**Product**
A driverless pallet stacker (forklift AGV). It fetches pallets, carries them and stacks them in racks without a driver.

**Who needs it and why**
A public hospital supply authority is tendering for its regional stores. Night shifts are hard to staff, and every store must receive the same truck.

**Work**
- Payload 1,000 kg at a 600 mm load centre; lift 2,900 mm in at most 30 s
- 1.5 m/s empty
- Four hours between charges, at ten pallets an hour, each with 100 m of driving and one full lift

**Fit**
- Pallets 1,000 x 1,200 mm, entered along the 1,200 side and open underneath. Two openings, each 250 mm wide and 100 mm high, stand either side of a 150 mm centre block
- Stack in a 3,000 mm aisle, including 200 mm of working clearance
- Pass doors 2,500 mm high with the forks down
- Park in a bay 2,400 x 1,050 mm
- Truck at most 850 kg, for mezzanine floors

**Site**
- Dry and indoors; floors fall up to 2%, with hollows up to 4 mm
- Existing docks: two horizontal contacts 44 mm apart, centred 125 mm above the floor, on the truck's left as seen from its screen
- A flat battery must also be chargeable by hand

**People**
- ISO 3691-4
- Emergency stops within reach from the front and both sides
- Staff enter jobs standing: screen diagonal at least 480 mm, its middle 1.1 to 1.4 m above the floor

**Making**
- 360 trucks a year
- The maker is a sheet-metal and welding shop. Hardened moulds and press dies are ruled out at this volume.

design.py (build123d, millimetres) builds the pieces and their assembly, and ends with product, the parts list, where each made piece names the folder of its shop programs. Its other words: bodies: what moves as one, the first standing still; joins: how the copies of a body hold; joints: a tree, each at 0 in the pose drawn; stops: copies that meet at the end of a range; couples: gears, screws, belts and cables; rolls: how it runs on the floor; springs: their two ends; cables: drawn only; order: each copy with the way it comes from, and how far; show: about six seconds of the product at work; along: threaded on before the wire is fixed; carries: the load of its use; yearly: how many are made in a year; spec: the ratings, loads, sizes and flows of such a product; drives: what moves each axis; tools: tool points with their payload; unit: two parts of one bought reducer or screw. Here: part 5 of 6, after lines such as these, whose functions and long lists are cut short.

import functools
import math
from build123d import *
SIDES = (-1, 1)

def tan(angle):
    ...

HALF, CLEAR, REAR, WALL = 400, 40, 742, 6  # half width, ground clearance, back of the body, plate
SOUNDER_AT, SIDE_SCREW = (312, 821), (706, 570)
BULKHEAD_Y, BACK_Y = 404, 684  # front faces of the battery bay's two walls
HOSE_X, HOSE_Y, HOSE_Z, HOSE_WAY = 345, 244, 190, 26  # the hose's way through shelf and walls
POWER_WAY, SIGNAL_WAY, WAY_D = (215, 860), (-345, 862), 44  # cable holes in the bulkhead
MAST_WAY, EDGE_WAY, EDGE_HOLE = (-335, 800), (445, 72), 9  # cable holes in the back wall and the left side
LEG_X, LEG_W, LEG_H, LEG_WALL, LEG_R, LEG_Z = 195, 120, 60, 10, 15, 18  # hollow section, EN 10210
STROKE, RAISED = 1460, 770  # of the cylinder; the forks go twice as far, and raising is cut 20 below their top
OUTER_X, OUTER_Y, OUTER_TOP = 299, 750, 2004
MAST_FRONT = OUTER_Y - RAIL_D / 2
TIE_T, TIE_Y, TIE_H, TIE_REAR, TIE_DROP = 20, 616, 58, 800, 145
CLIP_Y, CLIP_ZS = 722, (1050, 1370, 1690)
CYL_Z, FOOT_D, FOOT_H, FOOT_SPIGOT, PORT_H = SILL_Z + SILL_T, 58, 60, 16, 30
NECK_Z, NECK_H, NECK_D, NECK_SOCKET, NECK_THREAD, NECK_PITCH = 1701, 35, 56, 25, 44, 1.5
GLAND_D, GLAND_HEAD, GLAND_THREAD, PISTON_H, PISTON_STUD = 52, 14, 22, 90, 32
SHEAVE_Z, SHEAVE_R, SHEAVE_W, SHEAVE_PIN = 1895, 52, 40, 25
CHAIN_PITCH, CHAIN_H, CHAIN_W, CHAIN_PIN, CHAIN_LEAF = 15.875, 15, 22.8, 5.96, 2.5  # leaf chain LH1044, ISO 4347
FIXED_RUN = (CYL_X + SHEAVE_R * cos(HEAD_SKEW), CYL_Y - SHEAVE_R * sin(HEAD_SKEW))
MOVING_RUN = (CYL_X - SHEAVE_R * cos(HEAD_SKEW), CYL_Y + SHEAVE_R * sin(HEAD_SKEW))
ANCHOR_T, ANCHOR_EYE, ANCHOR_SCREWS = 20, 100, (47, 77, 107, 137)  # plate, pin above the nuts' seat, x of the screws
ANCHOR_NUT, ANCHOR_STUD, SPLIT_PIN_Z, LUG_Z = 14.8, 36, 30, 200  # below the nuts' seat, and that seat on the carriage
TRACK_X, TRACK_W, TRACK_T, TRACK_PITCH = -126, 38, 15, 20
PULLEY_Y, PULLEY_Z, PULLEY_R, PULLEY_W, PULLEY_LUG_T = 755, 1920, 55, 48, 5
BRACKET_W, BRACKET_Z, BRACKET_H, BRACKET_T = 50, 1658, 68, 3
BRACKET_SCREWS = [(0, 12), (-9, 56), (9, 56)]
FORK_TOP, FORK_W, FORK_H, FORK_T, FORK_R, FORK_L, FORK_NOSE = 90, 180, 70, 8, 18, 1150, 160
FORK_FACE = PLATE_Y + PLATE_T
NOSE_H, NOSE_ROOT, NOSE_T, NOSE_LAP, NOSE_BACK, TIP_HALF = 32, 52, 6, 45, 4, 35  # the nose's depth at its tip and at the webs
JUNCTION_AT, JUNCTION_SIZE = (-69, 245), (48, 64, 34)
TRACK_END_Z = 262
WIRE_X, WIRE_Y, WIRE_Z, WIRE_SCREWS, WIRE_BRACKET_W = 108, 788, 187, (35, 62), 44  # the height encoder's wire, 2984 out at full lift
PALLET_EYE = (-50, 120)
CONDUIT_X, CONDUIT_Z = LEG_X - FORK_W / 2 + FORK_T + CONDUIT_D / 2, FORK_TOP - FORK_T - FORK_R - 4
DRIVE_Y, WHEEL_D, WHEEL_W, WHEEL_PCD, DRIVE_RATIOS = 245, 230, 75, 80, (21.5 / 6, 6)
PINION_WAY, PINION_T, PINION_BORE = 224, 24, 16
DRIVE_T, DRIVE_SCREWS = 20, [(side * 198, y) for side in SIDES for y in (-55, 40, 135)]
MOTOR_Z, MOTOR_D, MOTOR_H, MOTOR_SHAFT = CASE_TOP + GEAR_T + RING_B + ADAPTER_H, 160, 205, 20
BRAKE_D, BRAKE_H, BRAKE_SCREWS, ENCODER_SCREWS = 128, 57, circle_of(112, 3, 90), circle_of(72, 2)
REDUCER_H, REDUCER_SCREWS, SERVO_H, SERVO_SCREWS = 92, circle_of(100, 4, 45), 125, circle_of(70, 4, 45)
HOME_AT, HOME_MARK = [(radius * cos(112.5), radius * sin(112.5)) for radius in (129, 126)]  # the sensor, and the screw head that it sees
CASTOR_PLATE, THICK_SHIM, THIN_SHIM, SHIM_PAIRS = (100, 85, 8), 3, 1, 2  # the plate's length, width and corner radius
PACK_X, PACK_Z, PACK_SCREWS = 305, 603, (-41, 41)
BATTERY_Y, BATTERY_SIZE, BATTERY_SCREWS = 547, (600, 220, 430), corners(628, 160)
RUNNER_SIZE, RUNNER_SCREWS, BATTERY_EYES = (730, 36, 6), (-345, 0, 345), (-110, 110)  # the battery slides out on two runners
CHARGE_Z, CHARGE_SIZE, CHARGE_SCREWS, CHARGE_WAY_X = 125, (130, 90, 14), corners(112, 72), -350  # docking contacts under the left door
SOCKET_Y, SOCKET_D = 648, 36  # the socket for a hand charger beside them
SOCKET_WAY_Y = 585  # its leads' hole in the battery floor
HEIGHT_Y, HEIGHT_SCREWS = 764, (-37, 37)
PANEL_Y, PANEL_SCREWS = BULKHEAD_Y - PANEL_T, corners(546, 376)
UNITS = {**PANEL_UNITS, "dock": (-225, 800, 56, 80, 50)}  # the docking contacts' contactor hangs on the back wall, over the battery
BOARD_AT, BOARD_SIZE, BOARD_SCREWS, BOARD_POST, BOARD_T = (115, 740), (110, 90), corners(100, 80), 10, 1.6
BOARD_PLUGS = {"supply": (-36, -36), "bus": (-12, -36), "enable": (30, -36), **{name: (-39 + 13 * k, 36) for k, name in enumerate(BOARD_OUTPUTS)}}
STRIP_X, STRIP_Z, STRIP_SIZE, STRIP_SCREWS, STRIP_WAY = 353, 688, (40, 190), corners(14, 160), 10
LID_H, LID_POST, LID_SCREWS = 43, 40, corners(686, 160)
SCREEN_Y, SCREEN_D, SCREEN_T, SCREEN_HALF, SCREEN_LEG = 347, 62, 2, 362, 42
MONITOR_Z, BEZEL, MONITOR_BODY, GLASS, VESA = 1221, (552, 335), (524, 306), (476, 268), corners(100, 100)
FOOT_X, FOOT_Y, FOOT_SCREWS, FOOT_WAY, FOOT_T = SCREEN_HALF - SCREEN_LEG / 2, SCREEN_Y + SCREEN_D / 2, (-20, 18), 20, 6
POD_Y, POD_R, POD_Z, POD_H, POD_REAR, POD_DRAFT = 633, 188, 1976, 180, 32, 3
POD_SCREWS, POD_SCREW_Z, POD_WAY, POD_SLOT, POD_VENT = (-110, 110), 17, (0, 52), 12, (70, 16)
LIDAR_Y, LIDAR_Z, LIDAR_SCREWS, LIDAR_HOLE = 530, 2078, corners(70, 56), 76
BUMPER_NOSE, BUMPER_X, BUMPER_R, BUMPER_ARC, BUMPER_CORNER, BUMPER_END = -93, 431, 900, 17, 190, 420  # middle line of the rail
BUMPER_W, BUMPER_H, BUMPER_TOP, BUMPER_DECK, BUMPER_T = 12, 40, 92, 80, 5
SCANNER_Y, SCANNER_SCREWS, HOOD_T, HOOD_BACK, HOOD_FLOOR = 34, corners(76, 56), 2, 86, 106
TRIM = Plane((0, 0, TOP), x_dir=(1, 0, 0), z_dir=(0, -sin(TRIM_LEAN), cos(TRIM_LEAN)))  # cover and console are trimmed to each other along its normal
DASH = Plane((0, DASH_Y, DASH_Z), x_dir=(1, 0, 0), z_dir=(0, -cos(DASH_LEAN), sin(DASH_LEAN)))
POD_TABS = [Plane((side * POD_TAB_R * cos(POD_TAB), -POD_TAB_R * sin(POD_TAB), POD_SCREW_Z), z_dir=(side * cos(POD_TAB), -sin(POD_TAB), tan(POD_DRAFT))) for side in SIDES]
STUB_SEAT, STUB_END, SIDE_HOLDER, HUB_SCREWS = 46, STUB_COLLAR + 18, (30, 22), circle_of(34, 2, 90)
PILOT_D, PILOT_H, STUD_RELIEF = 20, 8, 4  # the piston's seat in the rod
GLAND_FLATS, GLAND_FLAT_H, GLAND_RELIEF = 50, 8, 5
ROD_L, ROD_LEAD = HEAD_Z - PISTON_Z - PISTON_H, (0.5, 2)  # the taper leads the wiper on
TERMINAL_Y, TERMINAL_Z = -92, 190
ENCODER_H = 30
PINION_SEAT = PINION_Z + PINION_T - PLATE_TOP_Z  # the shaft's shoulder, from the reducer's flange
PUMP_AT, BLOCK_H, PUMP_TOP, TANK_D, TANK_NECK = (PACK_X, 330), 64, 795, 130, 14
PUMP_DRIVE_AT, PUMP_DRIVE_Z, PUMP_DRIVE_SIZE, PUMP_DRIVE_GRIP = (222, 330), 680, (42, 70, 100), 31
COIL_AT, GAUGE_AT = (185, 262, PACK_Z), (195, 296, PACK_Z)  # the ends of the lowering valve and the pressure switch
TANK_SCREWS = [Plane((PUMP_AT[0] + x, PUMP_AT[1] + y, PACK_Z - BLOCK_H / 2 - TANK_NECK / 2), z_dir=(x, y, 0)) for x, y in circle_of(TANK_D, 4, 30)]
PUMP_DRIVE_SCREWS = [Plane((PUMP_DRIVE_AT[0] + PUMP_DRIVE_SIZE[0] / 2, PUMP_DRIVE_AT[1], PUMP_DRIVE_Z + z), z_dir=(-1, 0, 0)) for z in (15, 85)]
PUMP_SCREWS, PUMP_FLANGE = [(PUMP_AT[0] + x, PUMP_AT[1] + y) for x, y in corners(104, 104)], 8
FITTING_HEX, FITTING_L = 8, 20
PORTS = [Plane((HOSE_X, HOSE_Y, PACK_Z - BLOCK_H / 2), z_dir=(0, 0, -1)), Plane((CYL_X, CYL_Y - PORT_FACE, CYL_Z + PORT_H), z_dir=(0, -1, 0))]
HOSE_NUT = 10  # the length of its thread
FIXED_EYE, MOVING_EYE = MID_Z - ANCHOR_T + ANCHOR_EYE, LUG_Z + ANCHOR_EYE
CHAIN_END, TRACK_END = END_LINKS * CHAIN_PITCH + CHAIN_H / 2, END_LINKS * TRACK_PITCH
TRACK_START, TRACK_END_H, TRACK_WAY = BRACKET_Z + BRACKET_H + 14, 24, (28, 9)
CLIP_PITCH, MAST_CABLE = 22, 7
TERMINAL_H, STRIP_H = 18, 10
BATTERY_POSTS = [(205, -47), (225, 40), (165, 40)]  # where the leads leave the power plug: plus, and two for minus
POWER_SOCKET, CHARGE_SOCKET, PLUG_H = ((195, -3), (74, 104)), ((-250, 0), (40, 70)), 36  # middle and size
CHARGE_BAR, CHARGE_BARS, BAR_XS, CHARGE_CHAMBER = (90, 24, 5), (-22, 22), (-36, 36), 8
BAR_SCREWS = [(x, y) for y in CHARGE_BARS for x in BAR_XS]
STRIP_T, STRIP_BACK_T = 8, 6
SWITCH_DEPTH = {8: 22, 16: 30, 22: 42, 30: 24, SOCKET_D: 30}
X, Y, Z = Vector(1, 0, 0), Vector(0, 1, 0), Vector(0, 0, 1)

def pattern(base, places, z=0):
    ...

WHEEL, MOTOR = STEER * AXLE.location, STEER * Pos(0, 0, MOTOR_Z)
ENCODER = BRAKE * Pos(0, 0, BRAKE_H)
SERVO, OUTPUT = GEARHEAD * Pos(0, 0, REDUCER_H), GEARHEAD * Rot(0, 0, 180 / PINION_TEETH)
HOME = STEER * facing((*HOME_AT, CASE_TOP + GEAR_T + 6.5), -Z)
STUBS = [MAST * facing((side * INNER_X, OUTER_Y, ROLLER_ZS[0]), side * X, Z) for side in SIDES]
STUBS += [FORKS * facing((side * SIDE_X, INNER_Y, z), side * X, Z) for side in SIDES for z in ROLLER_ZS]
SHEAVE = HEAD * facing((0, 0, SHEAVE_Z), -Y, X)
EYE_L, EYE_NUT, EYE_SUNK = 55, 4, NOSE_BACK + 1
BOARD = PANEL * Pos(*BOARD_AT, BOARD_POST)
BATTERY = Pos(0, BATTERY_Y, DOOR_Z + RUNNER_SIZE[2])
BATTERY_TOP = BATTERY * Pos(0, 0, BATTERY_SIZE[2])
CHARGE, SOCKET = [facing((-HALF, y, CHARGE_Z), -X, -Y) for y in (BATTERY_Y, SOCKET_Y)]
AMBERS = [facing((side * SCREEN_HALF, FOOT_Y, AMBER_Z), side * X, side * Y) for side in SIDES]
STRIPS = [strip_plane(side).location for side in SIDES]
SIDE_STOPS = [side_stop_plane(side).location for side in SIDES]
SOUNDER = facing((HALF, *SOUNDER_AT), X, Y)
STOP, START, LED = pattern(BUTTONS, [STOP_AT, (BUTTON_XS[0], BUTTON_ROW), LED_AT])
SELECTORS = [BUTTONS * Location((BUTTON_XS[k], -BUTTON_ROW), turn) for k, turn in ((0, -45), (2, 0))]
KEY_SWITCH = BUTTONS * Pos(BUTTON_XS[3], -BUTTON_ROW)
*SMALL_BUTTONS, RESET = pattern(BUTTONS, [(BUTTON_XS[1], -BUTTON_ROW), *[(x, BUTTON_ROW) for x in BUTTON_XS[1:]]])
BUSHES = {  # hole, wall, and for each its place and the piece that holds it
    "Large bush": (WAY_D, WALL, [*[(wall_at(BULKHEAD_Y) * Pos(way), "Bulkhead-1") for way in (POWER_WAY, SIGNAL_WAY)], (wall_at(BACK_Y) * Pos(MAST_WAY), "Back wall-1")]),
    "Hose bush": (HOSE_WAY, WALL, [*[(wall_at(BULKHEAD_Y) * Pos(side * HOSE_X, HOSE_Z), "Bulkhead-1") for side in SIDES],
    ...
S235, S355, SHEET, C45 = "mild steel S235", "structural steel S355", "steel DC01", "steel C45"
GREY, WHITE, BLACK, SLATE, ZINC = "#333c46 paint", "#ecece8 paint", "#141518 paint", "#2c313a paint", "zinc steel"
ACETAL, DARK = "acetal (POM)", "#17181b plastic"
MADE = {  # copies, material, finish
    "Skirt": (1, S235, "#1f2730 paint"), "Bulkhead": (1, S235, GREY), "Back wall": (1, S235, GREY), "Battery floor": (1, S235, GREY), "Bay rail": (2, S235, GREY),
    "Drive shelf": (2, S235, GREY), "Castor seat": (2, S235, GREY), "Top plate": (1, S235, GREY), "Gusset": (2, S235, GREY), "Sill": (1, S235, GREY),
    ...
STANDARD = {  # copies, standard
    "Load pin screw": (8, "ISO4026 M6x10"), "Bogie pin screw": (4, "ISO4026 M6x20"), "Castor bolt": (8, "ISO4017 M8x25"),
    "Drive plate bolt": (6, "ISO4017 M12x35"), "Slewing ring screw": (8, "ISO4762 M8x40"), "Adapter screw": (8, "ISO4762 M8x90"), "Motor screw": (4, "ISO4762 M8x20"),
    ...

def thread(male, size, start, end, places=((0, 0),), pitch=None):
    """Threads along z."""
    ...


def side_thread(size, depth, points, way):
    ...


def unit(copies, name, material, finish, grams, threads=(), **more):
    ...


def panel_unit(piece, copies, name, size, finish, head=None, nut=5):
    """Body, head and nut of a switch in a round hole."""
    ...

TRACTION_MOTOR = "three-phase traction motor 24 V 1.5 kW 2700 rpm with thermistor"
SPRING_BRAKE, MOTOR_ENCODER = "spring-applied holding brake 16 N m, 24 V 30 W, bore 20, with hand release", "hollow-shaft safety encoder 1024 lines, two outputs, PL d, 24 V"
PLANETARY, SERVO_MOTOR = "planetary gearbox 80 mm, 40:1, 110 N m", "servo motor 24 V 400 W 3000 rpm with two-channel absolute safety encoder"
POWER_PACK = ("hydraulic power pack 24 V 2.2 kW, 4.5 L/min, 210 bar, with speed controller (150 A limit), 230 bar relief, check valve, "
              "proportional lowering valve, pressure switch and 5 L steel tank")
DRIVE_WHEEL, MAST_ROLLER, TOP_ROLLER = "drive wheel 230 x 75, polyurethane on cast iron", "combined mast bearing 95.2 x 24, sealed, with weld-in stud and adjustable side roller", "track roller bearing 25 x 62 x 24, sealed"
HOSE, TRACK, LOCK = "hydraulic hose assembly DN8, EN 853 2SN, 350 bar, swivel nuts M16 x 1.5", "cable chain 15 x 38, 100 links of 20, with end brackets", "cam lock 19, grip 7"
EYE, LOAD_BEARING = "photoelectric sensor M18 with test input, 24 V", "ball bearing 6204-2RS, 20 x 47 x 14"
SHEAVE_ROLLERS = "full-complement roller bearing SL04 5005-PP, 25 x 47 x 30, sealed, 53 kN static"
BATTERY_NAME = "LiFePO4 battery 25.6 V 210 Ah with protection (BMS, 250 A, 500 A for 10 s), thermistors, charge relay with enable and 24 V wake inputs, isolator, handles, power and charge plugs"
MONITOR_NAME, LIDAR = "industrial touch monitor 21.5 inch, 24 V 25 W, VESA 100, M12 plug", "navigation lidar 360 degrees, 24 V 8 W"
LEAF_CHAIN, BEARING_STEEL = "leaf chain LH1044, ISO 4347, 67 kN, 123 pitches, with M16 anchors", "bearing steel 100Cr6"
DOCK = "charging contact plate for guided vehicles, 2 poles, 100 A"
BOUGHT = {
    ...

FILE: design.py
    "Traction stator": unit(1, TRACTION_MOTOR, "aluminium", "#9aa0a4 paint", 12500, thread(False, 6, MOTOR_H, MOTOR_H - 16, BRAKE_SCREWS)),
    "Traction rotor": unit(1, TRACTION_MOTOR, "steel", "steel", 5500),
    "Brake body": unit(1, SPRING_BRAKE, "steel", ZINC, 3200, thread(False, 3, BRAKE_H, BRAKE_H - 10, ENCODER_SCREWS)), "Brake disc": unit(1, SPRING_BRAKE, "steel", "blackened steel", 255),
    "Encoder body": unit(1, MOTOR_ENCODER, "aluminium", BLACK, 180), "Encoder hub": unit(1, MOTOR_ENCODER, "stainless steel 304", "steel", 40),
    "Reducer case": unit(1, PLANETARY, "steel", BLACK, 1800, thread(False, 5, REDUCER_H, REDUCER_H - 12, SERVO_SCREWS)), "Reducer input": unit(1, PLANETARY, "steel", "steel", 150),
    "Reducer output": unit(1, PLANETARY, "steel", "steel", 700, thread(False, 5, PINION_SEAT - PINION_T + 1, PINION_SEAT - PINION_T + 14)),
    "Pinion key": unit(1, "parallel key DIN 6885 A 5 x 5 x 20", C45, "steel", 4), "Pinion washer": unit(1, "shaft end washer 5.3 x 20 x 2", "steel", ZINC, 5),
    "Steering stator": unit(1, SERVO_MOTOR, "aluminium", BLACK, 1100), "Steering rotor": unit(1, SERVO_MOTOR, "steel", "steel", 350),
    "Home sensor": unit(1, "inductive sensor M12, 24 V", "brass", "nickel", 30, thread(True, 12, 0, -62, pitch=1)),
    "Home sensor nut": unit(1, "lock nut M12 x 1", "brass", "nickel", 4, thread(False, 12, 0, 4, pitch=1)),
    "Wiper": unit(1, "rod wiper 35 x 43 x 5, polyurethane", "TPU", "blue", 3.5),
    "Piston seal": unit(1, "hydraulic piston seal 30 x 40 x 8, polyurethane u-cup, 400 bar", "TPU", "blue", 4.4),
    "Piston guide ring": unit(2, "split guide ring 37 x 40 x 9.5, bronze-filled PTFE", "PTFE", "#6b4a2b plastic", 4, flexible=True),
    "Rod guide ring": unit(1, "split guide ring 35 x 38 x 9.5, bronze-filled PTFE", "PTFE", "#6b4a2b plastic", 4, flexible=True),
    "Breather": unit(1, "sintered breather filter M5", "brass", "brass", 2.5, thread(True, 5, 0, -4)),
    "Top roller spacer": unit(2, "shim pack DIN 988 25 x 35 x 6", "steel", "steel", 22),  # made up to set the inner mast's side play
    "Top roller inner ring": unit(2, TOP_ROLLER, BEARING_STEEL, "steel", 95), "Top roller": unit(2, TOP_ROLLER, BEARING_STEEL, "steel", 360),
    "Stub axle": unit(6, MAST_ROLLER, S355, "steel", 340, thread(False, 6, STUB_END, STUB_END - 12, HUB_SCREWS)), "Roller hub": unit(6, MAST_ROLLER, BEARING_STEEL, "steel", 340),
    "Mast roller": unit(6, MAST_ROLLER, BEARING_STEEL, "steel", 780), "Side roller": unit(6, MAST_ROLLER, BEARING_STEEL, "steel", 45),
    "Sheave bearing outer ring": unit(1, SHEAVE_ROLLERS, BEARING_STEEL, "steel", 140), "Sheave bearing inner ring": unit(1, SHEAVE_ROLLERS, BEARING_STEEL, "steel", 100),
    "Sheave spacer": unit(2, "shim pack DIN 988 25 x 35 x 7", "steel", "steel", 25),  # made up to suit the welded head
    "Circlip": unit(1, "shaft circlip DIN 471 25 x 1.2, groove 23.9 x 1.3", "spring steel", "blackened spring steel", 1.8, flexible=True),
    "Lift chain end": unit(2, LEAF_CHAIN, "alloy steel 42CrMo4", "blackened steel", 240),
    "Chain anchor": unit(2, LEAF_CHAIN, "alloy steel 42CrMo4", "blackened steel", 250, thread(True, 16, -30, -ANCHOR_EYE - ANCHOR_STUD)),
    "Anchor split pin": unit(2, "opened split pin ISO1234 4 x 25, in 16 mm pin, zinc-plated steel", "mild steel", ZINC, 2.9, set=True),
    "Track slide screw": unit(2, "shoulder screw DIN 923 M5 x 6", "steel", ZINC, 5, thread(True, 5, 0, -7)),
    "Spring post": unit(2, "spring anchor post M4 x 14", "steel", ZINC, 3, thread(True, 4, 0, -4)),
    "Track spring": unit(1, "extension spring 1 x 8 x 60 free, with eyes, 0.6 N/mm", "spring steel", ZINC, 7),
    "Pulley sleeve": unit(1, "spacer sleeve 10.5 x 16 x 50", "steel", ZINC, 45),
    "Cable chain links": unit(2, TRACK, "PA6-GF30", DARK, 60), "Moving track end": unit(1, TRACK, "PA6-GF30", DARK, 16),
    "Fixed track end": unit(1, TRACK, "PA6-GF30", DARK, 35, side_thread(4, 12, [(x, MAST_FRONT - TIE_T - PULLEY_Y + PULLEY_R, BRACKET_Z + z - TRACK_START) for x, z in BRACKET_SCREWS[1:]], Y)),
    "Conduit sleeve": unit(4, "ribbed push-in edge sleeve for an 11 mm bore, nylon", "PA6", DARK, 0.5),
    **{name: unit(len(places), f"snap-in cable bush {hole} x {wall}, nylon", "PA6", DARK, round(hole * (wall + 5) / 220, 1)) for name, (hole, wall, places) in BUSHES.items()},
    "Cable clip": unit(3, "twin cable clip 2 x 7 mm, M5", "PA6", "#e6e6e0 plastic", 2),
    "Pallet sensor": unit(3, EYE, "brass", "nickel", 45, thread(True, 18, 0, 8 - EYE_L, pitch=1)),
    "Sensor front nut": unit(1, EYE, "brass", "nickel", 8, thread(False, 18, 0, EYE_NUT, pitch=1)), "Sensor back nut": unit(3, EYE, "brass", "nickel", 8, thread(False, 18, 0, EYE_NUT, pitch=1)),
    "Junction box": unit(1, "sensor junction box, 4 ports", "PA6", "#2a2c30 plastic", 90),
    "Height encoder": unit(1, "draw-wire safety encoder 3 m, CANopen Safety, PL d, 24 V", "aluminium", "aluminium", 400),
    "Pump block": unit(1, POWER_PACK, "aluminium", "aluminium", 4800, side_thread(10, 18, [(PACK_X + x, BULKHEAD_Y, PACK_Z) for x in PACK_SCREWS], -Y)
                       + thread(False, 16, PACK_Z - BLOCK_H / 2, PACK_Z - BLOCK_H / 2 + 14, [(HOSE_X, HOSE_Y)], 1.5)
                       + thread(False, 6, PACK_Z + BLOCK_H / 2, PACK_Z + BLOCK_H / 2 - 16, PUMP_SCREWS)
                       + [side_thread(5, 10, [screw.offset(-3).origin], -screw.z_dir)[0] for screw in TANK_SCREWS]),
    "Oil tank": unit(1, POWER_PACK, "steel", BLACK, 2400), "Pump motor": unit(1, POWER_PACK, "steel", BLACK, 7500, side_thread(5, 12, [screw.origin for screw in PUMP_DRIVE_SCREWS], X)),
    "Lowering valve": unit(1, POWER_PACK, "steel", BLACK, 400),
    "Pump drive": unit(1, POWER_PACK, "aluminium", "#25282c paint", 650), "Pressure switch": unit(1, POWER_PACK, "steel", ZINC, 90),
    "Hose": unit(1, HOSE, "rubber NBR", "black rubber", 450, [{"male": False, "d": 16, "pitch": 1.5, "from": list(port.offset(FITTING_L - HOSE_NUT).origin), "to": list(port.offset(FITTING_L).origin)} for port in PORTS]),
    **{piece: unit(1, f"stud coupling M16 x 1.5, 10 L, with {inside}", "steel", ZINC, 45, thread(True, 16, 0, -12, pitch=1.5) + thread(True, 16, FITTING_HEX, FITTING_L, pitch=1.5))
       for piece, inside in (("Hose fitting", "sealing ring"), ("Burst valve", "sealing ring and hose burst valve"))},
    "Traction drive": unit(1, "AC traction controller 24 V 200 A with safe torque off and brake output", "aluminium", "#25282c paint", 1700),
    "Steering drive": unit(1, "servo drive 24 V 20 A, 60 A peak, with safe torque off", "aluminium", "#25282c paint", 450),
    "Converter": unit(1, "isolated DC-DC converter 24 V to 24 V 200 W with remote on", "aluminium", "aluminium", 550),
    "Contactor": unit(1, "main contactor 24 V 250 A", "PA6", DARK, 600), "Main fuse": unit(1, "covered fuse block with minus bar: 250 A main, 40 A and 15 A branches", "PA6", DARK, 260),
    "Computer": unit(1, "fanless vehicle controller 24 V 30 W, 2 CAN, 4 Ethernet, RS-485, 16 digital inputs and outputs", "aluminium", "#5b6168 paint", 1400),
    "Safety controller": unit(1, "safety controller 24 V, two-channel, PL d, 32 inputs, 6 outputs of 2 A and 2 relay outputs, with speed and position monitor for 3 encoders", "PC", "#e3b90f plastic", 400),
    "Router": unit(1, "wireless client and Ethernet switch 24 V 6 W", "aluminium", "#2f4f7a paint", 350),
    "Board standoff": unit(4, "brass spacer post M3 x 10, male-female", "brass", "brass", 2, thread(True, 3, 0, -6) + thread(False, 3, BOARD_POST, BOARD_POST - 6.6)),
    "Battery": unit(1, BATTERY_NAME, "steel", "#25282c paint", 58000, thread(False, 10, BATTERY_SIZE[2], BATTERY_SIZE[2] - 20, [(x, 0) for x in BATTERY_EYES])),
    "Power plug": unit(1, BATTERY_NAME, "PA6", DARK, 450), "Charge plug": unit(1, BATTERY_NAME, "PA6", "#b01c1c plastic", 150),
    "Battery eye": unit(2, "lifting eye bolt DIN 580 M10", "steel", ZINC, 100, thread(True, 10, 0, -17)),
    "Charging plate": unit(1, DOCK, "PA6", DARK, 150, thread(False, 4, CHARGE_SIZE[2] - CHARGE_BAR[2], CHARGE_SIZE[2] - 11.5, BAR_SCREWS)), "Charging bar": unit(2, DOCK, "copper", "copper", 96),
    "Dock contactor": unit(1, "two-pole contactor 24 V 100 A, normally open, with two mirror contacts and terminal covers", "PA6", DARK, 480),
    **panel_unit("Charging socket", 1, "touch-proof charging inlet 36 mm, 2 poles, and pilot and auxiliary pins that break first, 80 A, with cap", SOCKET_D, DARK, ("cap", DARK)),
    "Lock barrel": unit(2, LOCK, "zinc", "chrome", 45, thread(True, 19, 0, -16, pitch=1)), "Lock nut": unit(2, LOCK, "steel", ZINC, 3, thread(False, 19, 0, 3, pitch=1)),
    "Lock cam": unit(2, LOCK, "steel", ZINC, 12),
    "Lid standoff": unit(4, "steel spacer post M5 x 40, male-female", "steel", ZINC, 17, thread(True, 5, 0, -8) + thread(False, 5, LID_POST, LID_POST - 11)),
    "Bumper spacer": unit(4, "thick washer DIN 7349 M6, 6.4 x 17 x 3", "steel", ZINC, 4.6),  # or thinner, to suit the welded skirt
    "Contact edge": unit(1, "safety contact edge 25 x 40, self-adhesive, 8.2 kohm", "rubber EPDM", "black rubber", 1100),
    "Scanner": unit(1, "safety laser scanner 24 V 5 W", "aluminium", "#0e0f11 plastic", 670, thread(False, 5, 0, 12, SCANNER_SCREWS)),
    **panel_unit("Sounder", 1, "panel sounder 30 mm, 24 V 1 W", 30, DARK),
    "Light strip": unit(2, "LED light strip 24 V 4 W, blue-white", "PC", "#c9f6ff plastic", 70), "Light strip back": unit(2, "backing plate of the LED light strip, 4 x M3", "aluminium", "aluminium", 66, thread(False, 3, 0, -STRIP_BACK_T, STRIP_SCREWS)),
    **panel_unit("Side stop", 2, "mushroom stop switch 16 mm, 30 mm head, 2 NC", 16, DARK, ("head", "#b8202c plastic"), 4),
    **panel_unit("Stop button", 1, "mushroom stop switch 22 mm, 60 mm head, 2 NC", 22, DARK, ("head", "#e02a38 plastic")),
    **panel_unit("Start button", 1, "push button 22 mm, 1 NO", 22, "chrome", ("head", "#12b472 plastic")),
    **panel_unit("Selector", 2, "selector switch 22 mm, 2 positions", 22, "#3a3c40 plastic", ("grip", DARK)),
    **panel_unit("Key switch", 1, "key switch 22 mm, 2 positions", 22, DARK, ("key", DARK)),
    **panel_unit("Small button", 3, "push button 16 mm, 1 NO", 16, DARK, ("head", "#2a2c30 plastic"), 4),
    **panel_unit("Reset button", 1, "push button 16 mm, dished head, 1 NO", 16, DARK, ("head", "#3a3c42 plastic"), 4),
    **panel_unit("Pilot lamp", 1, "pilot lamp 8 mm, LED 24 V", 8, "#4a5560 plastic", None, 2.5),
    "Keyboard": unit(1, "wireless keyboard", "ABS", "#202226 plastic", 450), "Mouse": unit(1, "wireless mouse", "ABS", DARK, 80),
    "Monitor": unit(1, MONITOR_NAME, "aluminium", "#08080a paint", 5000, thread(False, 4, SCREEN_T - SCREEN_D, SCREEN_T - SCREEN_D + 10, VESA)),
    "Monitor glass": unit(1, MONITOR_NAME, "glass", "#0b1030 plastic", 480),
    "Amber lamp": unit(2, "LED indicator lamp 24 V 2 W, amber", "PC", "#e07a1c plastic", 70),
    "Lidar": unit(1, LIDAR, "aluminium", "#3a3f46 paint", 600, thread(False, 5, 0, 10, LIDAR_SCREWS)), "Lidar head": unit(1, LIDAR, "PC", "#5c1228 plastic", 150),
}
COPIES = {name: row[0] for table in (MADE, STANDARD, BOUGHT) for name, row in table.items()}
PLANNED = {
    "Drive plate": thread(False, 12, 0, DRIVE_T, [HOME_AT], 1),
    "Fork nose": [{"male": False, "d": 18, "pitch": 1, "from": [0, FORK_NOSE - NOSE_BACK, -NOSE_H / 2], "to": [0, FORK_NOSE - NOSE_BACK - NOSE_T, -NOSE_H / 2]}],
    "Piston": thread(True, 16, PISTON_H + PILOT_H + STUD_RELIEF, PISTON_H + PISTON_STUD),
    "Rod": thread(False, 16, PILOT_H + 2, PISTON_STUD + 4) + thread(False, 10, ROD_L, ROD_L - 24),
    "Gland": thread(True, NECK_THREAD, -GLAND_RELIEF, -GLAND_THREAD, pitch=NECK_PITCH), "Cylinder neck": thread(False, NECK_THREAD, NECK_H, NECK_H - GLAND_THREAD - 2, pitch=NECK_PITCH),
}


def every(*names):
    """All copies of these pieces; a name with a number is one copy."""
    return [copy for name in names for copy in ([f"{name}-{k + 1}" for k in range(COPIES[name])] if name in COPIES else [name])]


def some(name, *numbers):
    return [f"{name}-{number}" for number in numbers]


def joined(how, first, *others):
    return [[every(first)[0], copy, how] for copy in every(*others)]


def paired(how, first, second):
    return [[a, b, how] for a, b in zip(every(first), every(second))]


def hinge(name, on, place, **more):
    plane = Plane(place)
    return {"name": name, "type": "hinge", "on": on, "moves": name, "at": list(plane.origin), "axis": list(plane.z_dir), **more}


def put(names, way=None, travel=0, **more):
    step = {"put": every(*([names] if isinstance(names, str) else names)), **more}
    return {**step, "from": list(way), "travel": travel} if way is not None else step


def each(names, way, travel):
    return [put(copy, way, travel) for copy in every(*names)]


def sided(name, way, travel):
    """The left half of the copies from one side, the right half from the other."""
    copies = every(name)
    return [put(copies[:len(copies) // 2], Vector(-way.X, way.Y, way.Z), travel), put(copies[len(copies) // 2:], way, travel)]


def by_path(names, *moves):
    return put(names, path=[list(move) for move in moves])


def group(name, *steps):
    return {"group": name, "steps": list(steps)}


def normal(place):
    return Plane(place).z_dir


def panel_steps(piece, head, places):
    steps = []
    for k, place in enumerate(places, 1):
        steps += [put([f"{piece}-{k}"] + ([f"{piece} {head}-{k}"] if head else []), normal(place), 60), put(f"{piece} nut-{k}", -normal(place), 50)]
    return steps


def load_roller(k):
    return group(f"load roller {k}", put(f"Load roller-{k}"), *[put([f"Load bearing {ring} ring-{n}" for ring in ("outer", "inner")], way, 30) for n, way in ((2 * k - 1, X), (2 * k, -X))],
                 put(f"Load pin-{k}", X, 100), put(f"Load roller washer-{2 * k - 1}", X, 20), put(f"Load roller washer-{2 * k}", -X, 20))


def bogie_steps(k):
    """The bogie goes in from below, and is then pushed forward until its tails lie in the leg."""
    pair = (2 * k - 1, 2 * k)
    return [*[load_roller(n) for n in pair], *[group(f"bogie plate {n}", put(f"Bogie plate-{n}"), put(f"Bogie bush-{n}", way * X, 20)) for n, way in zip(pair, SIDES)],
            group(f"bogie {k}", put(f"@bogie plate {pair[0]}"), *[put(f"@load roller {n}", X, 20) for n in pair], put(f"@bogie plate {pair[1]}", X, 20), put(every("Load pin screw")[4 * k - 4:4 * k], Z, 20)),
            by_path(f"@bogie {k}", Y * 22, -Z * 80), put(f"Bogie pin-{k}", X, 140)]


def castor_steps(k):
    """The shims lie on the castor's plate as it goes in from below."""
    shims = [f"{kind} castor shim-{(k - 1) * SHIM_PAIRS + n + 1}" for n in range(SHIM_PAIRS) for kind in ("Thin", "Thick")]
    return [group(f"castor {k}", put([f"Castor {part}-{k}" for part in ("plate", "fork", "arm", "spring", "wheel")]), *each(shims, Z, 20)), put(f"@castor {k}", -Z, 200)]


def roller_steps(*numbers):
    """The bare studs are welded in; the bearings follow when the weldment is cold and coated."""
    ways = {k: normal(STUBS[k - 1]) for k in numbers}
    return [*[put(f"Stub axle-{k}", way, 40) for k, way in ways.items()],
            *[put([f"{name}-{k}" for name in ("Roller hub", "Mast roller", "Side roller")], way, 40) for k, way in ways.items()],
            *[put(some("Roller hub screw", 2 * k - 1, 2 * k), way, 30) for k, way in ways.items()]]


def studs(*numbers):
    """What stands still in these combined bearings."""
    return [copy for k in numbers for copy in (f"Stub axle-{k}", f"Roller hub-{k}", *some("Roller hub screw", 2 * k - 1, 2 * k))]


GEARBOX_PARTS = ["Gear case", "Input pinion", "Lay shaft", "Wheel shaft", "Large taper cup", "Large taper cone", "Small taper cup", "Small taper cone", "Wheel shaft seal"]
UNIT_PIECES = ["Traction drive", "Steering drive", "Converter", "Contactor", "Main fuse", "Computer", "Safety controller", "Router"]
SHEAVE_WAY = normal(SHEAVE)
ORDER = [
    put("Bulkhead"), put("Leg", Y, 100), put("Back wall", Z, 100), put("Battery floor", X, 850), put("Sill", Y, 1000), put("Leg cheek", Y, 50), put("Leg nose", Z, 50),
    *sided("Mast foot", X, 60), *sided("Leg gusset", X, 30), put("Left outer rail", Z, 1000), put("Right outer rail", Z, 1000), put("Castor seat", -Y, 300), put("Drive shelf", -Y, 300), put("Skirt", Z, 2100),
    put("Middle tie", -Y, 50), put("Tie cheek", Z, 200), put("Top tie", Z, 100), put("Bay rail", Z, 100), put("Gusset", -Y, 250), put("Top plate", Z, 100), put("Dash stay", -Y, 150),
    put("Jack pad", -Z, 30), put("Scanner shelf", -Y, 80), put("Bumper ledge", -Y, 30),
    *bogie_steps(1), *bogie_steps(2), put("Bogie pin screw", Z, 40),
    *castor_steps(1), *castor_steps(2), put("Castor bolt", -Z, 160),

    group("screen", put("Screen face"), put("Screen rim", Y, 80), put("Lamp pad", Y, 60), put("Screen sill", Y, 80), put("Screen foot", -Z, 30), put("Screen back", Y, 30),
          put(["Monitor", "Monitor glass"], -Y, 90), put("Monitor screw", Y, 20), *sided("Amber lamp", X, 40), *sided("Amber lamp screw", X, 40)),
    group("left shoulder", put("Left shoulder"), *panel_steps("Side stop", "head", SIDE_STOPS)[:2]), put("@left shoulder", Vector(-1, 0, 1), 90),
    group("right shoulder", put("Right shoulder"), *panel_steps("Side stop", "head", SIDE_STOPS)[2:]), put("@right shoulder", Vector(1, 0, 1), 90),
    put("@screen", Z, 50), put("Screen foot screw", -Z, 40), put("Screen hatch", Y, 20), put("Screen hatch screw", Y, 20),
    by_path("Screen bush", -Z * 150, -Y * 420), by_path(some("Large bush", 1, 2), -Y * 25, -Z * 150, -Y * 420), by_path("Large bush-3", -Y * 25, X * 200, Z * 200),
    by_path("Shelf bush", Z * 40, -Y * 300), put("Floor bush", Z, 25), put("Small bush", -X, 25), put("Hose bush-5", X, 25),
    put("Dock contactor", -Y, 80), put("Dock contactor screw", -Y, 80),
    put(["Charging plate", "Charging bar"], -X, 20), put(["Charging bar screw", "Charging plate screw"], -X, 30), *panel_steps("Charging socket", "cap", [SOCKET]),
    *[by_path(f"Hose bush-{k}", -Y * 25, Z * 10, -X * side * 250, -Z * 260) for k, side in enumerate(SIDES, 1)], by_path(some("Hose bush", 3, 4), -Y * 25, -Z * 120),

    group("drive", put(GEARBOX_PARTS), put(["Wheel hub", "Tyre"], -X, 150), put("Wheel nut", -X, 30), put("Ring gear", Z, 30), put("Home mark", Z, 30),
          put(["Slewing inner ring", "Slewing outer ring"], Z, 40), put("Drive plate", Z, 40), put("Slewing ring screw", Z, 50), put("Motor adapter", Z, 50), put("Adapter screw", Z, 110),
          put(["Reducer case", "Reducer input", "Reducer output"], Z, 100), put("Reducer screw", Z, 120), put("Pinion key", Plane(OUTPUT).x_dir, 60), put("Pinion", -Z, 40),
          put("Pinion washer", -Z, 20), put("Pinion screw", -Z, 30), put("Home sensor", Z, 70), put("Home sensor nut", Z, 40)),
    by_path("@drive", Z * 330, -Y * 450), put("Drive plate bolt", Z, 60),
    group("electrics", put("Electrical plate"), put(UNIT_PIECES, -Y, 30), put("Unit screw", -Y, 80), put("Board standoff", -Y, 20), put("Board", -Y, 20), put("Board screw", -Y, 20)),
    by_path("@electrics", -Y * 5, Z * 15, -Y * 400), put("Electrical plate screw", -Y, 80),
    by_path(["Traction stator", "Traction rotor"], Z * 210, -Y * 400), put("Motor screw", Z, 220),
    by_path(["Brake body", "Brake disc"], Z * 100, -Y * 350), put("Brake screw", Z, 90), by_path(["Encoder body", "Encoder hub"], Z * 40, -Y * 300), put("Encoder screw", Z, 40),
    put(["Steering stator", "Steering rotor"], Z, 50), put("Servo screw", Z, 140),

    group("ram", put("Piston"), put("Piston seal", -Z, 40), put("Piston guide ring-1", Z, 100), put("Piston guide ring-2", Z, 60), put("Rod", Z, 50)),
    group("gland", put("Gland"), put("Rod guide ring", Z, 40), put("Wiper", Z, 30)),
    group("cylinder", put("Cylinder foot"), put("Cylinder tube", Z, 40), put("Cylinder neck", Z, 40), put("@ram", Z, 900), put("@gland", Z, 950), put("Breather", Y, 20)),
    put("@cylinder", Y, 200), put("Cylinder screw", -Z, 50), put("Height encoder", Y, 150), put("Height encoder screw", Z, 80),
    group("carriage", put("Fork plate"), put("Carriage cheek", -Y, 30), put("Chain lug", -Y, 30), put("Fork", Y, 30), put("Fork conduit", -Z, 80), put("Fork nose", -Z, 80), put("Nose cheek", -Z, 80),
          put("Pallet stop", Y, 30), *roller_steps(3, 4, 5, 6),
          put(some("Conduit sleeve", 1, 3), -Y, 12), put(some("Conduit sleeve", 2, 4), Y, 12),
          put("Pallet sensor", Y, 70), put("Sensor front nut", Y, 20), by_path(some("Sensor back nut", 1, 2), -Y * 60, -Z * 60), put("Sensor back nut-3", -Y, 50),
          put(["Wire bracket", "Junction box"], -Y, 60), put(["Wire bracket screw", "Junction box screw"], -Y, 60),
          put("Track slide", -Y, 30), put(["Track slide screw", "Spring post"], -Y, 30), put("Track spring", -Y, 20)),
    group("inner mast", put("Crown"), put(["Left inner rail", "Right inner rail"], -Z, 30), put("Rail rib", -Z, 30), put("Low tie", -Y, 30), put("Head cheek", -Z, 30), put("Chain keeper", -Z, 160), put("Head base", -Z, 40),
          put("Rod cup", -Z, 30), put("Pulley lug", -Z, 30), *roller_steps(1, 2), put("@carriage", -Z, 1300)),
    put("@inner mast", Z, 1850), put("Rod screw", Z, 240),
    *[step for k, side in enumerate(SIDES, 1) for step in (
        group(f"top roller {k}", put([f"Top roller inner ring-{k}", f"Top roller-{k}"]), put(f"Thrust pad-{k}", -X * side, 20)), by_path(f"@top roller {k}", Z * 90, X * side * 80))],
    put("Top roller spacer", Z, 100), *sided("Top roller pin", X, 80), put("Top roller screw", Y, 30), put("Back pad", Z, 70), put("Back pad screw", -Y, 25),
    group("pulley", put("Pulley"), put("Pulley sleeve", X, 60)), put("@pulley", -Y, 140), by_path("Pulley bolt", X * 81, -Y * 120), put("Pulley nut", -X, 30),
    group("sheave", put("Sheave"), put(["Sheave bearing outer ring", "Sheave bearing inner ring"], SHEAVE_WAY, 50),
          put("Sheave spacer-1", -SHEAVE_WAY, 20), put("Sheave spacer-2", SHEAVE_WAY, 20)),
    put("@sheave", Plane(SHEAVE).x_dir, 100), put("Sheave pin", SHEAVE_WAY, 100), put("Circlip", -SHEAVE_WAY, 20),
    put("Anchor plate", -Y, 120), put("Anchor plate screw", -Z, 60), by_path("Cylinder clamp", Y * 32, -Z * 400, Y * 200), put("Cylinder clamp screw", -Z, 50),
    *[step for k in (1, 2) for step in (
        group(f"anchor {k}", put([f"Chain anchor-{k}", f"Lift chain end-{k}"]), put(f"Anchor lock nut-{k}", -Z, 70)), put(f"@anchor {k}", Z, 330), put(f"Anchor nut-{k}", -Z, 230),
        put(f"Anchor jam nut-{k}", -Z, 230), put(f"Anchor split pin-{k}", SHEAVE_WAY, 26))],
    put("Track bracket", -Y, 20), put(["Fixed track end", "Cable chain links-1"], Z, 330), put("Track bracket screw", -Y, 30),
    put(["Moving track end", "Cable chain links-2"], Z, 100), put("Track end screw", -Y, 130), put("Cable clip", -X, 30), put("Cable clip screw", -X, 30),

    group("power pack", put(["Pump block", "Oil tank", "Pump motor", "Pump drive", "Lowering valve", "Pressure switch"]), put("Power pack screw", Z, 200),
          put("Pump drive screw", -X, 60), *[put(f"Tank screw-{k}", screw.z_dir, 20) for k, screw in enumerate(TANK_SCREWS, 1)]),
    put("@power pack", -Y, 420), put("Power pack bolt", Y, 40),
    put("Hose fitting", -Z, 30), put("Burst valve", -Y, 60), put("Hose", in_place="threaded"),
    put("Battery runner", X, 800), put("Runner screw", Z, 30), group("battery", put("Battery"), put("Battery eye", Z, 30)),
    put("@battery", X, 760), put("Battery screw", Z, 460), put(["Power plug", "Charge plug"], Z, 30),
    *[group(f"door {k}", put(f"Battery door-{k}"), put(some("Door peg", 2 * k - 1, 2 * k), -Z, 20), put(some("Door peg nut", 2 * k - 1, 2 * k), Z, 20)) for k in (1, 2)],
    *[by_path(f"@door {k}", Z * 10, X * side * 60) for k, side in enumerate(SIDES, 1)], *sided("Lock barrel", X, 30), *sided("Lock nut", -X, 100), *sided("Lock cam", -X, 100),
    put("Lid standoff", Z, 30), put("Battery lid", Z, 100), put("Lid screw", Z, 30), *panel_steps("Sounder", None, [SOUNDER]), put("Side screw", X, 20),

    group("bumper", put("Bumper rail"), put("Bumper deck", Y, 600), put("Bumper tab", Z, 50), put("Contact edge", -Z, 60), put("Edge clip", Z, 20), put("Edge clip screw", Z, 20)),
    put("Scanner hood", -Y, 120), put("Scanner", -Y, 120), put("Scanner screw", -Z, 50),
    put("@bumper", -Y, 450), put("Bumper spacer", Z, 30), *sided("Bumper screw", X, 40),
    group("cover", put("Front cover"), put("Cover hook", Y, 40), *[step for k, place in enumerate(STRIPS) for step in (
        put(f"Light strip-{k + 1}", normal(place), 20), put(f"Light strip back-{k + 1}", -normal(place), 20), put(every("Light strip screw")[4 * k:4 * k + 4], normal(place), 20))]),
    by_path("@cover", Z * 25, -Y * 300), put("Cover screw", Z, 30),
    by_path("Console", TRIM.z_dir * 90, -Y * 350), put("Console screw", Z, 30),
    group("buttons", put("Button plate"),
          *panel_steps("Stop button", "head", [STOP]), *panel_steps("Start button", "head", [START]), *panel_steps("Selector", "grip", SELECTORS),
          *panel_steps("Key switch", "key", [KEY_SWITCH]), *panel_steps("Small button", "head", SMALL_BUTTONS), *panel_steps("Reset button", "head", [RESET]),
          *panel_steps("Pilot lamp", None, [LED])),
    put("@buttons", DASH.z_dir, 120), put("Button plate screw", DASH.z_dir, 30), put(["Keyboard", "Mouse"], Z, 40),
    group("lidar", put("Lidar stand"), put(["Lidar", "Lidar head"], Z, 20), put("Lidar screw", -Z, 110)),
    put("Pod floor", -Y, 30), put("Pod floor screw", -Y, 30), put("@lidar", Z, 40), put("Lidar stand screw", Z, 110), put("Pod", Z, 240),
    *[put(f"Pod screw-{k}", tab.z_dir, 20) for k, tab in enumerate(POD_TABS, 1)],
]


def run(body, bend, *corners_of_run):
    """A cable's points and directions along straight runs with bends of one radius."""
    points = [Vector(corner) for corner in corners_of_run]
    ways = [(b - a).normalized() for a, b in zip(points, points[1:])]
    through = [(points[0], ways[0])]
    for point, a, b in zip(points[1:], ways, ways[1:]):
        reach = bend * tan(a.get_angle(b) / 2)
        through += [(point - a * reach, a), (point + b * reach, b)]
    through += [(points[-1], ways[-1])]
    kept = [item for k, item in enumerate(through) if k == 0 or (item[0] - through[k - 1][0]).length > 1]
    return [[body, list(point), list(way)] for point, way in kept]


def cable(d, *corners_of_run, finish="black rubber", body="frame"):
    return {"d": d, "finish": finish, "through": run(body, 3.3 * d, *corners_of_run)}


def edge(name, x, end, y):
    """On the top (1) or bottom (-1) of a unit."""
    return Vector(UNITS[name][0] + x, y, UNITS[name][1] + end * UNITS[name][3] / 2)


def plug(name, x, row, y, wall=PANEL_Y):
    """The last two corners of a cable that comes from the front, at y, to a unit's upper (1) or lower (-1) row of plugs."""
    end = Vector(UNITS[name][0] + x, wall - UNITS[name][4] - STRIP_H, UNITS[name][1] + row * (UNITS[name][3] / 2 - 15))
    return Vector(end.X, y, end.Z), end


def board_plug(name, y):
    end = (BOARD * Pos(*BOARD_PLUGS[name], BOARD_T)).position
    return Vector(end.X, y, end.Z), end


def behind(place, depth, further):
    """The first two corners of a cable that leaves the back of a panel unit."""
    return [(place * Pos(0, 0, -reach)).position for reach in (depth, depth + further)]


def loop(first, second, drop):
    """The corners of a short link that hangs under or stands over two terminals."""
    level = (max if drop > 0 else min)(first.Z, second.Z) + drop
    return first, (first.X, first.Y, level), (second.X, second.Y, level), second

def steered(d, start, rise, x, z, finish="black rubber", end=()):
    """A slack loop from the turning motor up the steering axis and down to its drive; its whole length takes the twist."""
    turning = run("steering", 3.3 * d, start, start + Z * rise, (x, DRIVE_Y, 730), (x, DRIVE_Y, 760))
    return {"d": d, "finish": finish, "through": turning + run("frame", 3.3 * d, (x, DRIVE_Y, z - 3.4 * d), (x, DRIVE_Y, z), (end[0].X, end[0].Y, z), *end)}


POSTS = [place.position for place in pattern(BATTERY_TOP, BATTERY_POSTS, PLUG_H)]
RED, ORANGE, BLUE, YELLOW = "#b01c1c rubber", "#d9691a rubber", "#2b5fa8 rubber", "#e3b90f rubber"
CONSOLE_ROW = [*[(place, 16) for place in SMALL_BUTTONS], (KEY_SWITCH, 22)]
CLIP_X, TRACK_FRONT, TRACK_BACK = -OUTER_X - 5.2, PULLEY_Y - PULLEY_R, PULLEY_Y + PULLEY_R
JUNCTION = Vector(JUNCTION_AT[0], TRACK_BACK, JUNCTION_AT[1] - JUNCTION_SIZE[1] / 2)
LIFTED = Z * 2 * RAISED


def over_wheel(first, second, height):
    """The half turn over a wheel of the inner mast, between two upright runs."""
    radius, level = math.dist(first, second) / 2, height + RAISED
    return run("mast", radius, (*first, level), (*first, level + radius), (*second, level + radius), (*second, level))


def chain(d, finish, first, second, height):
    return {"d": d, "finish": finish, "through": [["frame", list(first), [0, 0, 1]], *over_wheel(first[:2], second[:2], height), ["carriage", list(Vector(second) + LIFTED), [0, 0, -1]]]}


def to_mast(x, y):
    """The corners from the bulkhead through the battery bay and up the left rail."""
    return ((SIGNAL_WAY[0] + x, 355, SIGNAL_WAY[1] - 8), (SIGNAL_WAY[0] + x, 470, SIGNAL_WAY[1] - 8), (MAST_WAY[0] + x, 620, MAST_WAY[1]), (MAST_WAY[0] + x, 718, MAST_WAY[1]),
            (MAST_WAY[0] + x, 718, 910), (CLIP_X, y, 1000))


def fork_cable(side):
    inside, notch, tip, eye = side * CONDUIT_X, side * (CONDUIT_X + 7), FORK_FACE + FORK_L - EYE_SUNK - EYE_L, FORK_TOP - FORK_T - NOSE_H / 2
    start = JUNCTION + X * (12 + 6 * side)
    points = [start, start - Z * (40 if side > 0 else 75), (notch, TRACK_BACK, 125 if side > 0 else 110), (notch, TRACK_BACK, CONDUIT_Z), (notch, FORK_FACE + 10, CONDUIT_Z),
              (inside, FORK_FACE + 45, CONDUIT_Z), (inside, tip - 170, CONDUIT_Z), (notch, tip - 145, CONDUIT_Z), (side * LEG_X, tip - 40, eye), (side * LEG_X, tip, eye)]
    return cable(4, *[Vector(point) + LIFTED for point in points], body="carriage")


CHARGE_PLUG, SOCKET_BACK = (BATTERY_TOP * Pos(*CHARGE_SOCKET[0], PLUG_H)).position, behind(SOCKET, SWITCH_DEPTH[SOCKET_D], 0)[0]
WAKE_PINS, WAKE_X, WAKE_Y = CHARGE_PLUG + Vector(12, 25), CHARGE_WAY_X + 8, 605  # the wake rail's end on that plug, and its way through the bay


def charge_cables(side, finish):
    """One pole: from the docking contacts to their contactor, from that to the battery's charge plug, and from the hand charger's socket to that plug."""
    dock, hand, inlet = BATTERY_Y + 4.5 * side, SOCKET_WAY_Y + 4.5 * side, SOCKET_BACK + Z * 5 * side
    switched, direct = CHARGE_PLUG + Vector(6 - 9 * side, -8), CHARGE_PLUG + Vector(-12, 25 + 5 * side)
    upper = plug("dock", -9 * side, 1, dock, BACK_Y)
    return [cable(8, (-HALF - CHARGE_CHAMBER, dock, CHARGE_Z), (CHARGE_WAY_X, dock, CHARGE_Z), (CHARGE_WAY_X, dock, 750), *upper, finish=finish),
            cable(8, switched, switched + Z * 86, *plug("dock", -9 * side, -1, 600, BACK_Y), finish=finish),
            cable(8, inlet, inlet + X * 35, (CHARGE_WAY_X, hand, 165 + 3 * side), (CHARGE_WAY_X, hand, direct.Z + 40), direct + Z * 40, direct, finish=finish)]


def to_safety(x, z, y, socket):
    """The corners from the battery bay through the bulkhead, x and z from its hole's middle, and along y to the safety controller's upper row of plugs."""
    x, z, end = SIGNAL_WAY[0] + x, SIGNAL_WAY[1] + z, plug("safety", socket, 1, y)
    return (x, 480, z), (x, 345, z), (-290, y, z), (end[0].X, y, z), *end


# Supply rails; the 10 mm leads, the charging leads and the minus link are single cores, every other cable holds both poles and its signals
#   25.6 V power: battery (BMS: 250 A, 500 A for 10 s) > power plug > 250 A fuse > main contactor > traction drive (80 A, 200 A peak) and pump drive (130 A, limited to 150 A);
#     both return to the battery, all in 35 mm2; with steering and logic the peaks add up to 386 A
#   25.6 V steering: 40 A fuse > steering drive (20 A, its peak set to 30 A) > minus bar > minus of the traction drive
#   24 V safe torque off: two outputs of the safety controller, each by its own lead > traction drive and steering drive, whose power stages are dead without it
#   24 V logic, 6 A: 15 A fuse > isolated converter, which the key switch turns on > computer, safety controller, router and board; through them monitor, lidar, scanner and sensors
#   24 V raise, 0.6 A, and 24 V lower, 0.7 A, in one four-core lead: board > two contacts of the safety controller for each > the board's pump output (raise) or valve output (lower);
#     lamps and sounder stay on the logic rail. Supply, enables, pump and valve each have a latching plug that fits no other socket of the board
#   29.2 V charging, 80 A in 16 mm2: docking contacts > both poles of the dock contactor > charge plug, or touch-proof hand socket > charge plug; then the battery's fused charge relay
#   24 V wake, 0.5 A: the hand charger's own auxiliary supply > hand socket > second mirror contact of the dock contactor > charge plug > BMS and the coil of its charge relay;
#     it needs nothing from the logic rail, so the hand charger works with the key off or after the BMS has cut off a flat battery
# Traction motor (3 x 16 mm2), its 1.25 A brake and its encoder: traction drive. Steering servo, its encoder and the home sensor: steering drive. Both drives: CAN from the computer.
# Speed signal of the pump drive, lowering valve, lamps and sounder: the board, by RS-485 from the computer; both lift outputs ramp, creep near the set height and are read back.
# Battery: CAN. The three small buttons and the pilot lamp: the computer's digital inputs and outputs.
# Into the safety controller, which passes their values to the computer: three stop buttons, reset, start, both mode selectors, contact edge, scanner, pallet and fork-tip sensors,
# pressure switch, the hand socket's pilot, the dock contactor's first mirror contact, and the safety encoders of traction, steering and height.
# It sets the scanner's field by speed and steering, and allows 0.3 m/s forks first or with the forks over 500 mm;
# beyond that, or on any stop, it drops the contactor, both drives' torque, the brake, raise and lower, without which the pump stands and the lowering valve is shut.
# After a stop button, a blow on the contact edge or a change of mode it stays off until reset and then start are pressed; no message from the computer arms it.
# It gives raise or lower only while that way is ordered. Raise alone is cut 20 mm under the top; lower alone is cut below 15 bar, when the forks have landed and the chain would go slack.
# It closes the dock contactor and enables the charge relay only while the truck stands docked with the hand socket empty, so the bare contacts are dead at all other times.
# While the pilot is made it holds the drives off. The wake rail passes only while the dock contactor is open; its pins and the pilot part first, and the charge relay breaks the 80 A.
CABLES = [
    chain(CHAIN_H, "blackened steel", (*FIXED_RUN, FIXED_EYE + CHAIN_END), (*MOVING_RUN, MOVING_EYE + CHAIN_END), SHEAVE_Z),
    *[chain(TRACK_T, DARK, (x, TRACK_FRONT, TRACK_START + TRACK_END), (x, TRACK_BACK, TRACK_END_Z + TRACK_END_H / 2 + TRACK_END), PULLEY_Z)
      for x in (TRACK_X + side * (TRACK_W - TRACK_T) / 2 for side in SIDES)],
    cable(10, POSTS[0], (205, POSTS[0].Y, 858), (205, 376, 858), (205, 376, 690), (UNITS["fuse"][0], 384, 640), edge("fuse", 0, 1, 384), finish=RED),
    cable(10, *loop(edge("fuse", 0, -1, 384), edge("contactor", 0, -1, 384), -45), finish=RED),
    cable(10, *loop(edge("contactor", -12, 1, 385), edge("traction", 55, 1, 385), 40), finish=RED),
    cable(10, edge("contactor", 14, 1, 356), (84, 356, 630), (*PUMP_DRIVE_AT, 630), (*PUMP_DRIVE_AT, PUMP_DRIVE_Z), finish=RED),
    cable(10, POSTS[1], (225, POSTS[1].Y, 866), (225, PUMP_AT[1], 866), (*PUMP_AT, 866), (*PUMP_AT, PUMP_TOP + 12)),
    cable(10, POSTS[2], (165, POSTS[2].Y, 780), (219, 500, 849), (219, 366, 849), (182, 366, 790), (182, 366, 668), (-250, 366, 668), edge("traction", 30, 1, 366)),
    cable(6, *loop(edge("traction", 55, -1, 386), edge("fuse", 21, -1, 386), -85)),
    cable(8, *loop(edge("fuse", -17, -1, 374), edge("steering", -18, -1, 374), -72)),
    cable(5, *loop(edge("fuse", 12, -1, 372), edge("converter", 25, -1, 372), -60)),
    cable(4, *behind(KEY_SWITCH * Pos(-3, 4), SWITCH_DEPTH[22], 60), (88, 300, 680), (-15, 330, 650), *plug("converter", 30, 1, 330)),
    cable(5, edge("converter", -25, 1, 375), edge("safety", 15, -1, 375)),
    cable(5, edge("converter", 38, 1, 375), edge("router", -17, -1, 375)),
    cable(5, edge("converter", -39, 1, 375), (-84, 375, 632), (-180, 375, 632), edge("computer", 75, -1, 375)),
    cable(4, *plug("converter", -30, 1, 322)[::-1], *board_plug("supply", 322)),
    cable(5, *plug("safety", 30, -1, 274)[::-1], *board_plug("enable", 274), finish=YELLOW),
    cable(4, *plug("safety", -37, -1, 319)[::-1], *plug("steering", 24, 1, 319), finish=YELLOW),
    cable(4, *plug("computer", 80, -1, 290)[::-1], (-110, 290, 725), *board_plug("bus", 290)),
    cable(4, edge("safety", 35, -1, 352), (-50, 352, 640), (70, 348, 640), edge("contactor", 0, 1, 348)),
    cable(4, edge("computer", -45, -1, 360), edge("traction", -20, 1, 360), finish=BLUE),
    cable(4, edge("safety", -35, -1, 356), (-120, 356, 645), (-210, 356, 645), (-238, 352, 635), edge("traction", 42, 1, 352), finish=BLUE),
    cable(4, *loop(edge("traction", 64, -1, 360), edge("steering", -28, -1, 360), -20), finish=BLUE),
    cable(5, *loop(edge("computer", 80, 1, 380), edge("router", -12, 1, 380), 30), finish=BLUE),
    cable(4, *loop(edge("computer", 88, 1, 362), edge("safety", -35, 1, 362), 18), finish=BLUE),
    cable(4, (BATTERY * Pos(100, -60, BATTERY_SIZE[2])).position, (100, 487, 800), (207, 440, 872), (207, 385, 872), (-200, 385, 872), edge("computer", 55, 1, 385), finish=BLUE),
    steered(18, (MOTOR * Pos(0, TERMINAL_Y - 4, TERMINAL_Z)).position, 90, 0, 850, ORANGE, plug("traction", 0, 1, 260)),
    steered(5, (ENCODER * Pos(-36, -30)).position, 45, -12, 825, end=plug("traction", 35, -1, 275)),
    steered(6, (ENCODER * Pos(13, 10, ENCODER_H)).position, 25, 13, 875, BLUE, plug("traction", -35, -1, 280)),
    steered(5, (ENCODER * Pos(22, 0, ENCODER_H)).position, 25, 22, 895, YELLOW, plug("safety", 5, 1, 280)),
    cable(5, (SERVO * Pos(-10, 12, SERVO_H)).position, (SERVO * Pos(-10, 12, SERVO_H + 80)).position, (-110, 230, 690), *plug("safety", 0, -1, 290), finish=YELLOW),
    cable(8, (SERVO * Pos(8, 0, SERVO_H)).position, (SERVO * Pos(8, 0, SERVO_H + 60)).position, (-165, 210, 625), *plug("steering", -15, 1, 290), finish=ORANGE),
    cable(5, (SERVO * Pos(0, -16, SERVO_H)).position, (SERVO * Pos(0, -16, SERVO_H + 35)).position, (-145, 210, 600), *plug("steering", 10, 1, 300), finish=BLUE),
    cable(4, *behind(HOME, 70, 45), (-140, HOME.position.Y, 415), edge("steering", 10, -1, HOME.position.Y)),
    cable(4, COIL_AT, (154, *COIL_AT[1:]), *board_plug("valve", COIL_AT[1])),
    cable(4, (*PUMP_DRIVE_AT, PUMP_DRIVE_Z + PUMP_DRIVE_SIZE[2]), (*PUMP_DRIVE_AT, 805), (141, PUMP_DRIVE_AT[1], 805), *board_plug("pump", PUMP_DRIVE_AT[1])),
    cable(4, GAUGE_AT, (172, *GAUGE_AT[1:]), (172, GAUGE_AT[1], 668), (-45, 312, 668), *plug("safety", 20, -1, 312)),
    *charge_cables(1, RED), *charge_cables(-1, "black rubber"),
    cable(4, SOCKET_BACK - Y * 9, SOCKET_BACK + Vector(17, -9), (CHARGE_WAY_X - 8, SOCKET_WAY_Y, 165), (CHARGE_WAY_X - 8, SOCKET_WAY_Y, 820), *to_safety(-13, 1, 308, -22.5), finish=YELLOW),
    cable(4, *plug("dock", -19, 1, 595, BACK_Y)[::-1], (-300, 540, 872), *to_safety(-7, 11, 318, -5), finish=YELLOW),
    cable(4, CHARGE_PLUG - Y * 28, CHARGE_PLUG + Vector(0, -28, 40), (-340, 505, 867), *to_safety(-7, 5, 318, -37), finish=YELLOW),
    cable(4, SOCKET_BACK + Y * 9, SOCKET_BACK + Vector(48, 9), (WAKE_X, SOCKET_WAY_Y, 165), (WAKE_X, SOCKET_WAY_Y, 670), (WAKE_X, WAKE_Y, 700), *plug("dock", -19, -1, WAKE_Y, BACK_Y)),
    cable(4, WAKE_PINS, WAKE_PINS + Z * 40, *plug("dock", 19, -1, WAKE_Y, BACK_Y)),
    cable(4, behind(SOUNDER, SWITCH_DEPTH[30], 0)[0], (115, *SOUNDER_AT), *board_plug("sounder", SOUNDER_AT[0])),
    cable(4, *behind(STRIPS[1], 0, 50), (180, 230, 740), *board_plug("right strip", 270)),
    cable(4, *behind(STRIPS[0], 0, 50), (-120, 195, 776), (50, 195, 776), *board_plug("left strip", 260)),
    cable(4, *behind(AMBERS[1], 0, SCREEN_HALF - FOOT_X), (FOOT_X, FOOT_Y, 835), (260, 350, 835), (102, 350, 835), *board_plug("right amber", 350)),
    cable(4, *behind(AMBERS[0], 0, SCREEN_HALF - FOOT_X - 5), (-FOOT_X - 5, FOOT_Y, 890), (-300, 340, 838), (89, 340, 838), *board_plug("left amber", 340)),
    cable(8, (-MONITOR_BODY[0] / 2, FOOT_Y, 1100), (-FOOT_X + 3, FOOT_Y, 1100), edge("computer", 258 - FOOT_X, 1, FOOT_Y)),
    cable(4, *behind(STOP, SWITCH_DEPTH[22], 40), (-100, 225, 790), *plug("safety", -15, 1, 290)),
    cable(4, *behind(SIDE_STOPS[0], SWITCH_DEPTH[16], 40), (-150, 300, 812), *plug("safety", -30, 1, 305)),
    cable(4, *behind(SIDE_STOPS[1], SWITCH_DEPTH[16], 40), (200, 290, 850), (-40, 290, 805), *plug("safety", 20, 1, 300)),
    cable(4, *behind(RESET, SWITCH_DEPTH[16], 50), (75, 280, 815), *plug("safety", 36, 1, 312), finish=YELLOW),
    cable(4, *behind(START, SWITCH_DEPTH[22], 35), *plug("safety", 28, 1, 270), finish=YELLOW),
    cable(4, *behind(SELECTORS[0], SWITCH_DEPTH[22], 35), *plug("safety", 12.5, 1, 270), finish=YELLOW),
    cable(4, *behind(SELECTORS[1], SWITCH_DEPTH[22], 20), (50, 285, 790), *plug("safety", 37, -1, 316), finish=YELLOW),
    *[cable(3, behind(a * Pos(2, 0), SWITCH_DEPTH[size], 0)[0], *[behind(place, 60, 0)[0] for place in (a * Pos(2, 0), b * Pos(-2, 0))], behind(b * Pos(-2, 0), SWITCH_DEPTH[next_size], 0)[0])
      for (a, size), (b, next_size) in zip(CONSOLE_ROW, CONSOLE_ROW[1:])],
    cable(3, *behind(LED, SWITCH_DEPTH[8], 40), (-130, 215, 790), *plug("computer", 55, 1, 290)),
    cable(5, *behind(KEY_SWITCH * Pos(3, 0), SWITCH_DEPTH[22], 50), (-100, 205, 800), *plug("computer", 70, 1, 290)),
    cable(6, (0, SCANNER_Y + 45, BUMPER_DECK + 28), (0, 103, BUMPER_DECK + 28), (-235, 103, BUMPER_DECK + 28), (-235, 110, 620), (-200, 230, 705), *plug("safety", -30, -1, 300), finish=YELLOW),
    cable(4, (-BUMPER_X - 18, BUMPER_END, EDGE_WAY[1]), (-BUMPER_X - 18, *EDGE_WAY), (-HOSE_X - 4, *EDGE_WAY), (-HOSE_X - 4, EDGE_WAY[0], HOSE_Z - 3), (-HOSE_X - 4, HOSE_Y, HOSE_Z - 3),
          (-HOSE_X - 4, HOSE_Y, 690), (-220, 235, 720), *plug("safety", -10, -1, 295)),
    cable(5, (WIRE_X, HEIGHT_Y - 30, CYL_Z + PORT_H), (WIRE_X, 655, CYL_Z + PORT_H), (WIRE_X - 20, 610, 135), (-HOSE_X + 4, 520, HOSE_Z + 3), (-HOSE_X + 4, HOSE_Y + 4, HOSE_Z + 3),
          (-HOSE_X + 4, HOSE_Y + 4, 660), *plug("safety", -20, -1, 310), finish=YELLOW),
    cable(MAST_CABLE, edge("router", 10, 1, 368), (20, 368, 854), (-280, 355, 854), *to_mast(-7, CLIP_Y + CLIP_PITCH / 2), (CLIP_X, CLIP_Y + CLIP_PITCH / 2, 1740), (CLIP_X, 675, 1790),
          (-285, 664, 1840), (-285, 664, 2062), (-250, 645, 2062), (-215, POD_Y, POD_Z + POD_WAY[1]), (-110, POD_Y, POD_Z + POD_WAY[1]), (-30, POD_Y - 8, LIDAR_Z + 30), (-30, LIDAR_Y + 50, LIDAR_Z + 30)),
    {"d": MAST_CABLE, "finish": "black rubber", "through":
        run("frame", 23, edge("safety", -15, 1, 356), (-100, 356, 845), (-270, 368, 845), *to_mast(7, CLIP_Y - CLIP_PITCH / 2), (CLIP_X, CLIP_Y - CLIP_PITCH / 2, 1722), (CLIP_X, 662, 1722),
            (-220, 668, 1714), (-180, TRACK_FRONT, 1712), (TRACK_X, TRACK_FRONT, 1712), (TRACK_X, TRACK_FRONT, TRACK_START))
        + over_wheel((TRACK_X, TRACK_FRONT), (TRACK_X, TRACK_BACK), PULLEY_Z)
        + run("carriage", 23, *[Vector(point) + LIFTED for point in loop(Vector(TRACK_X, TRACK_BACK, TRACK_END_Z + TRACK_END_H / 2), JUNCTION - X * 6, -30)])},
    fork_cable(-1), fork_cable(1),
    cable(4, *[Vector(point) + LIFTED for point in ((PALLET_EYE[0], FORK_FACE + EYE_NUT - EYE_L, PALLET_EYE[1]), (PALLET_EYE[0], 776, PALLET_EYE[1]), (JUNCTION.X + 8, 776, 160),
                                                    (JUNCTION.X + 8, 800, 190), (JUNCTION.X + 8, 800, JUNCTION.Z))], body="carriage"),
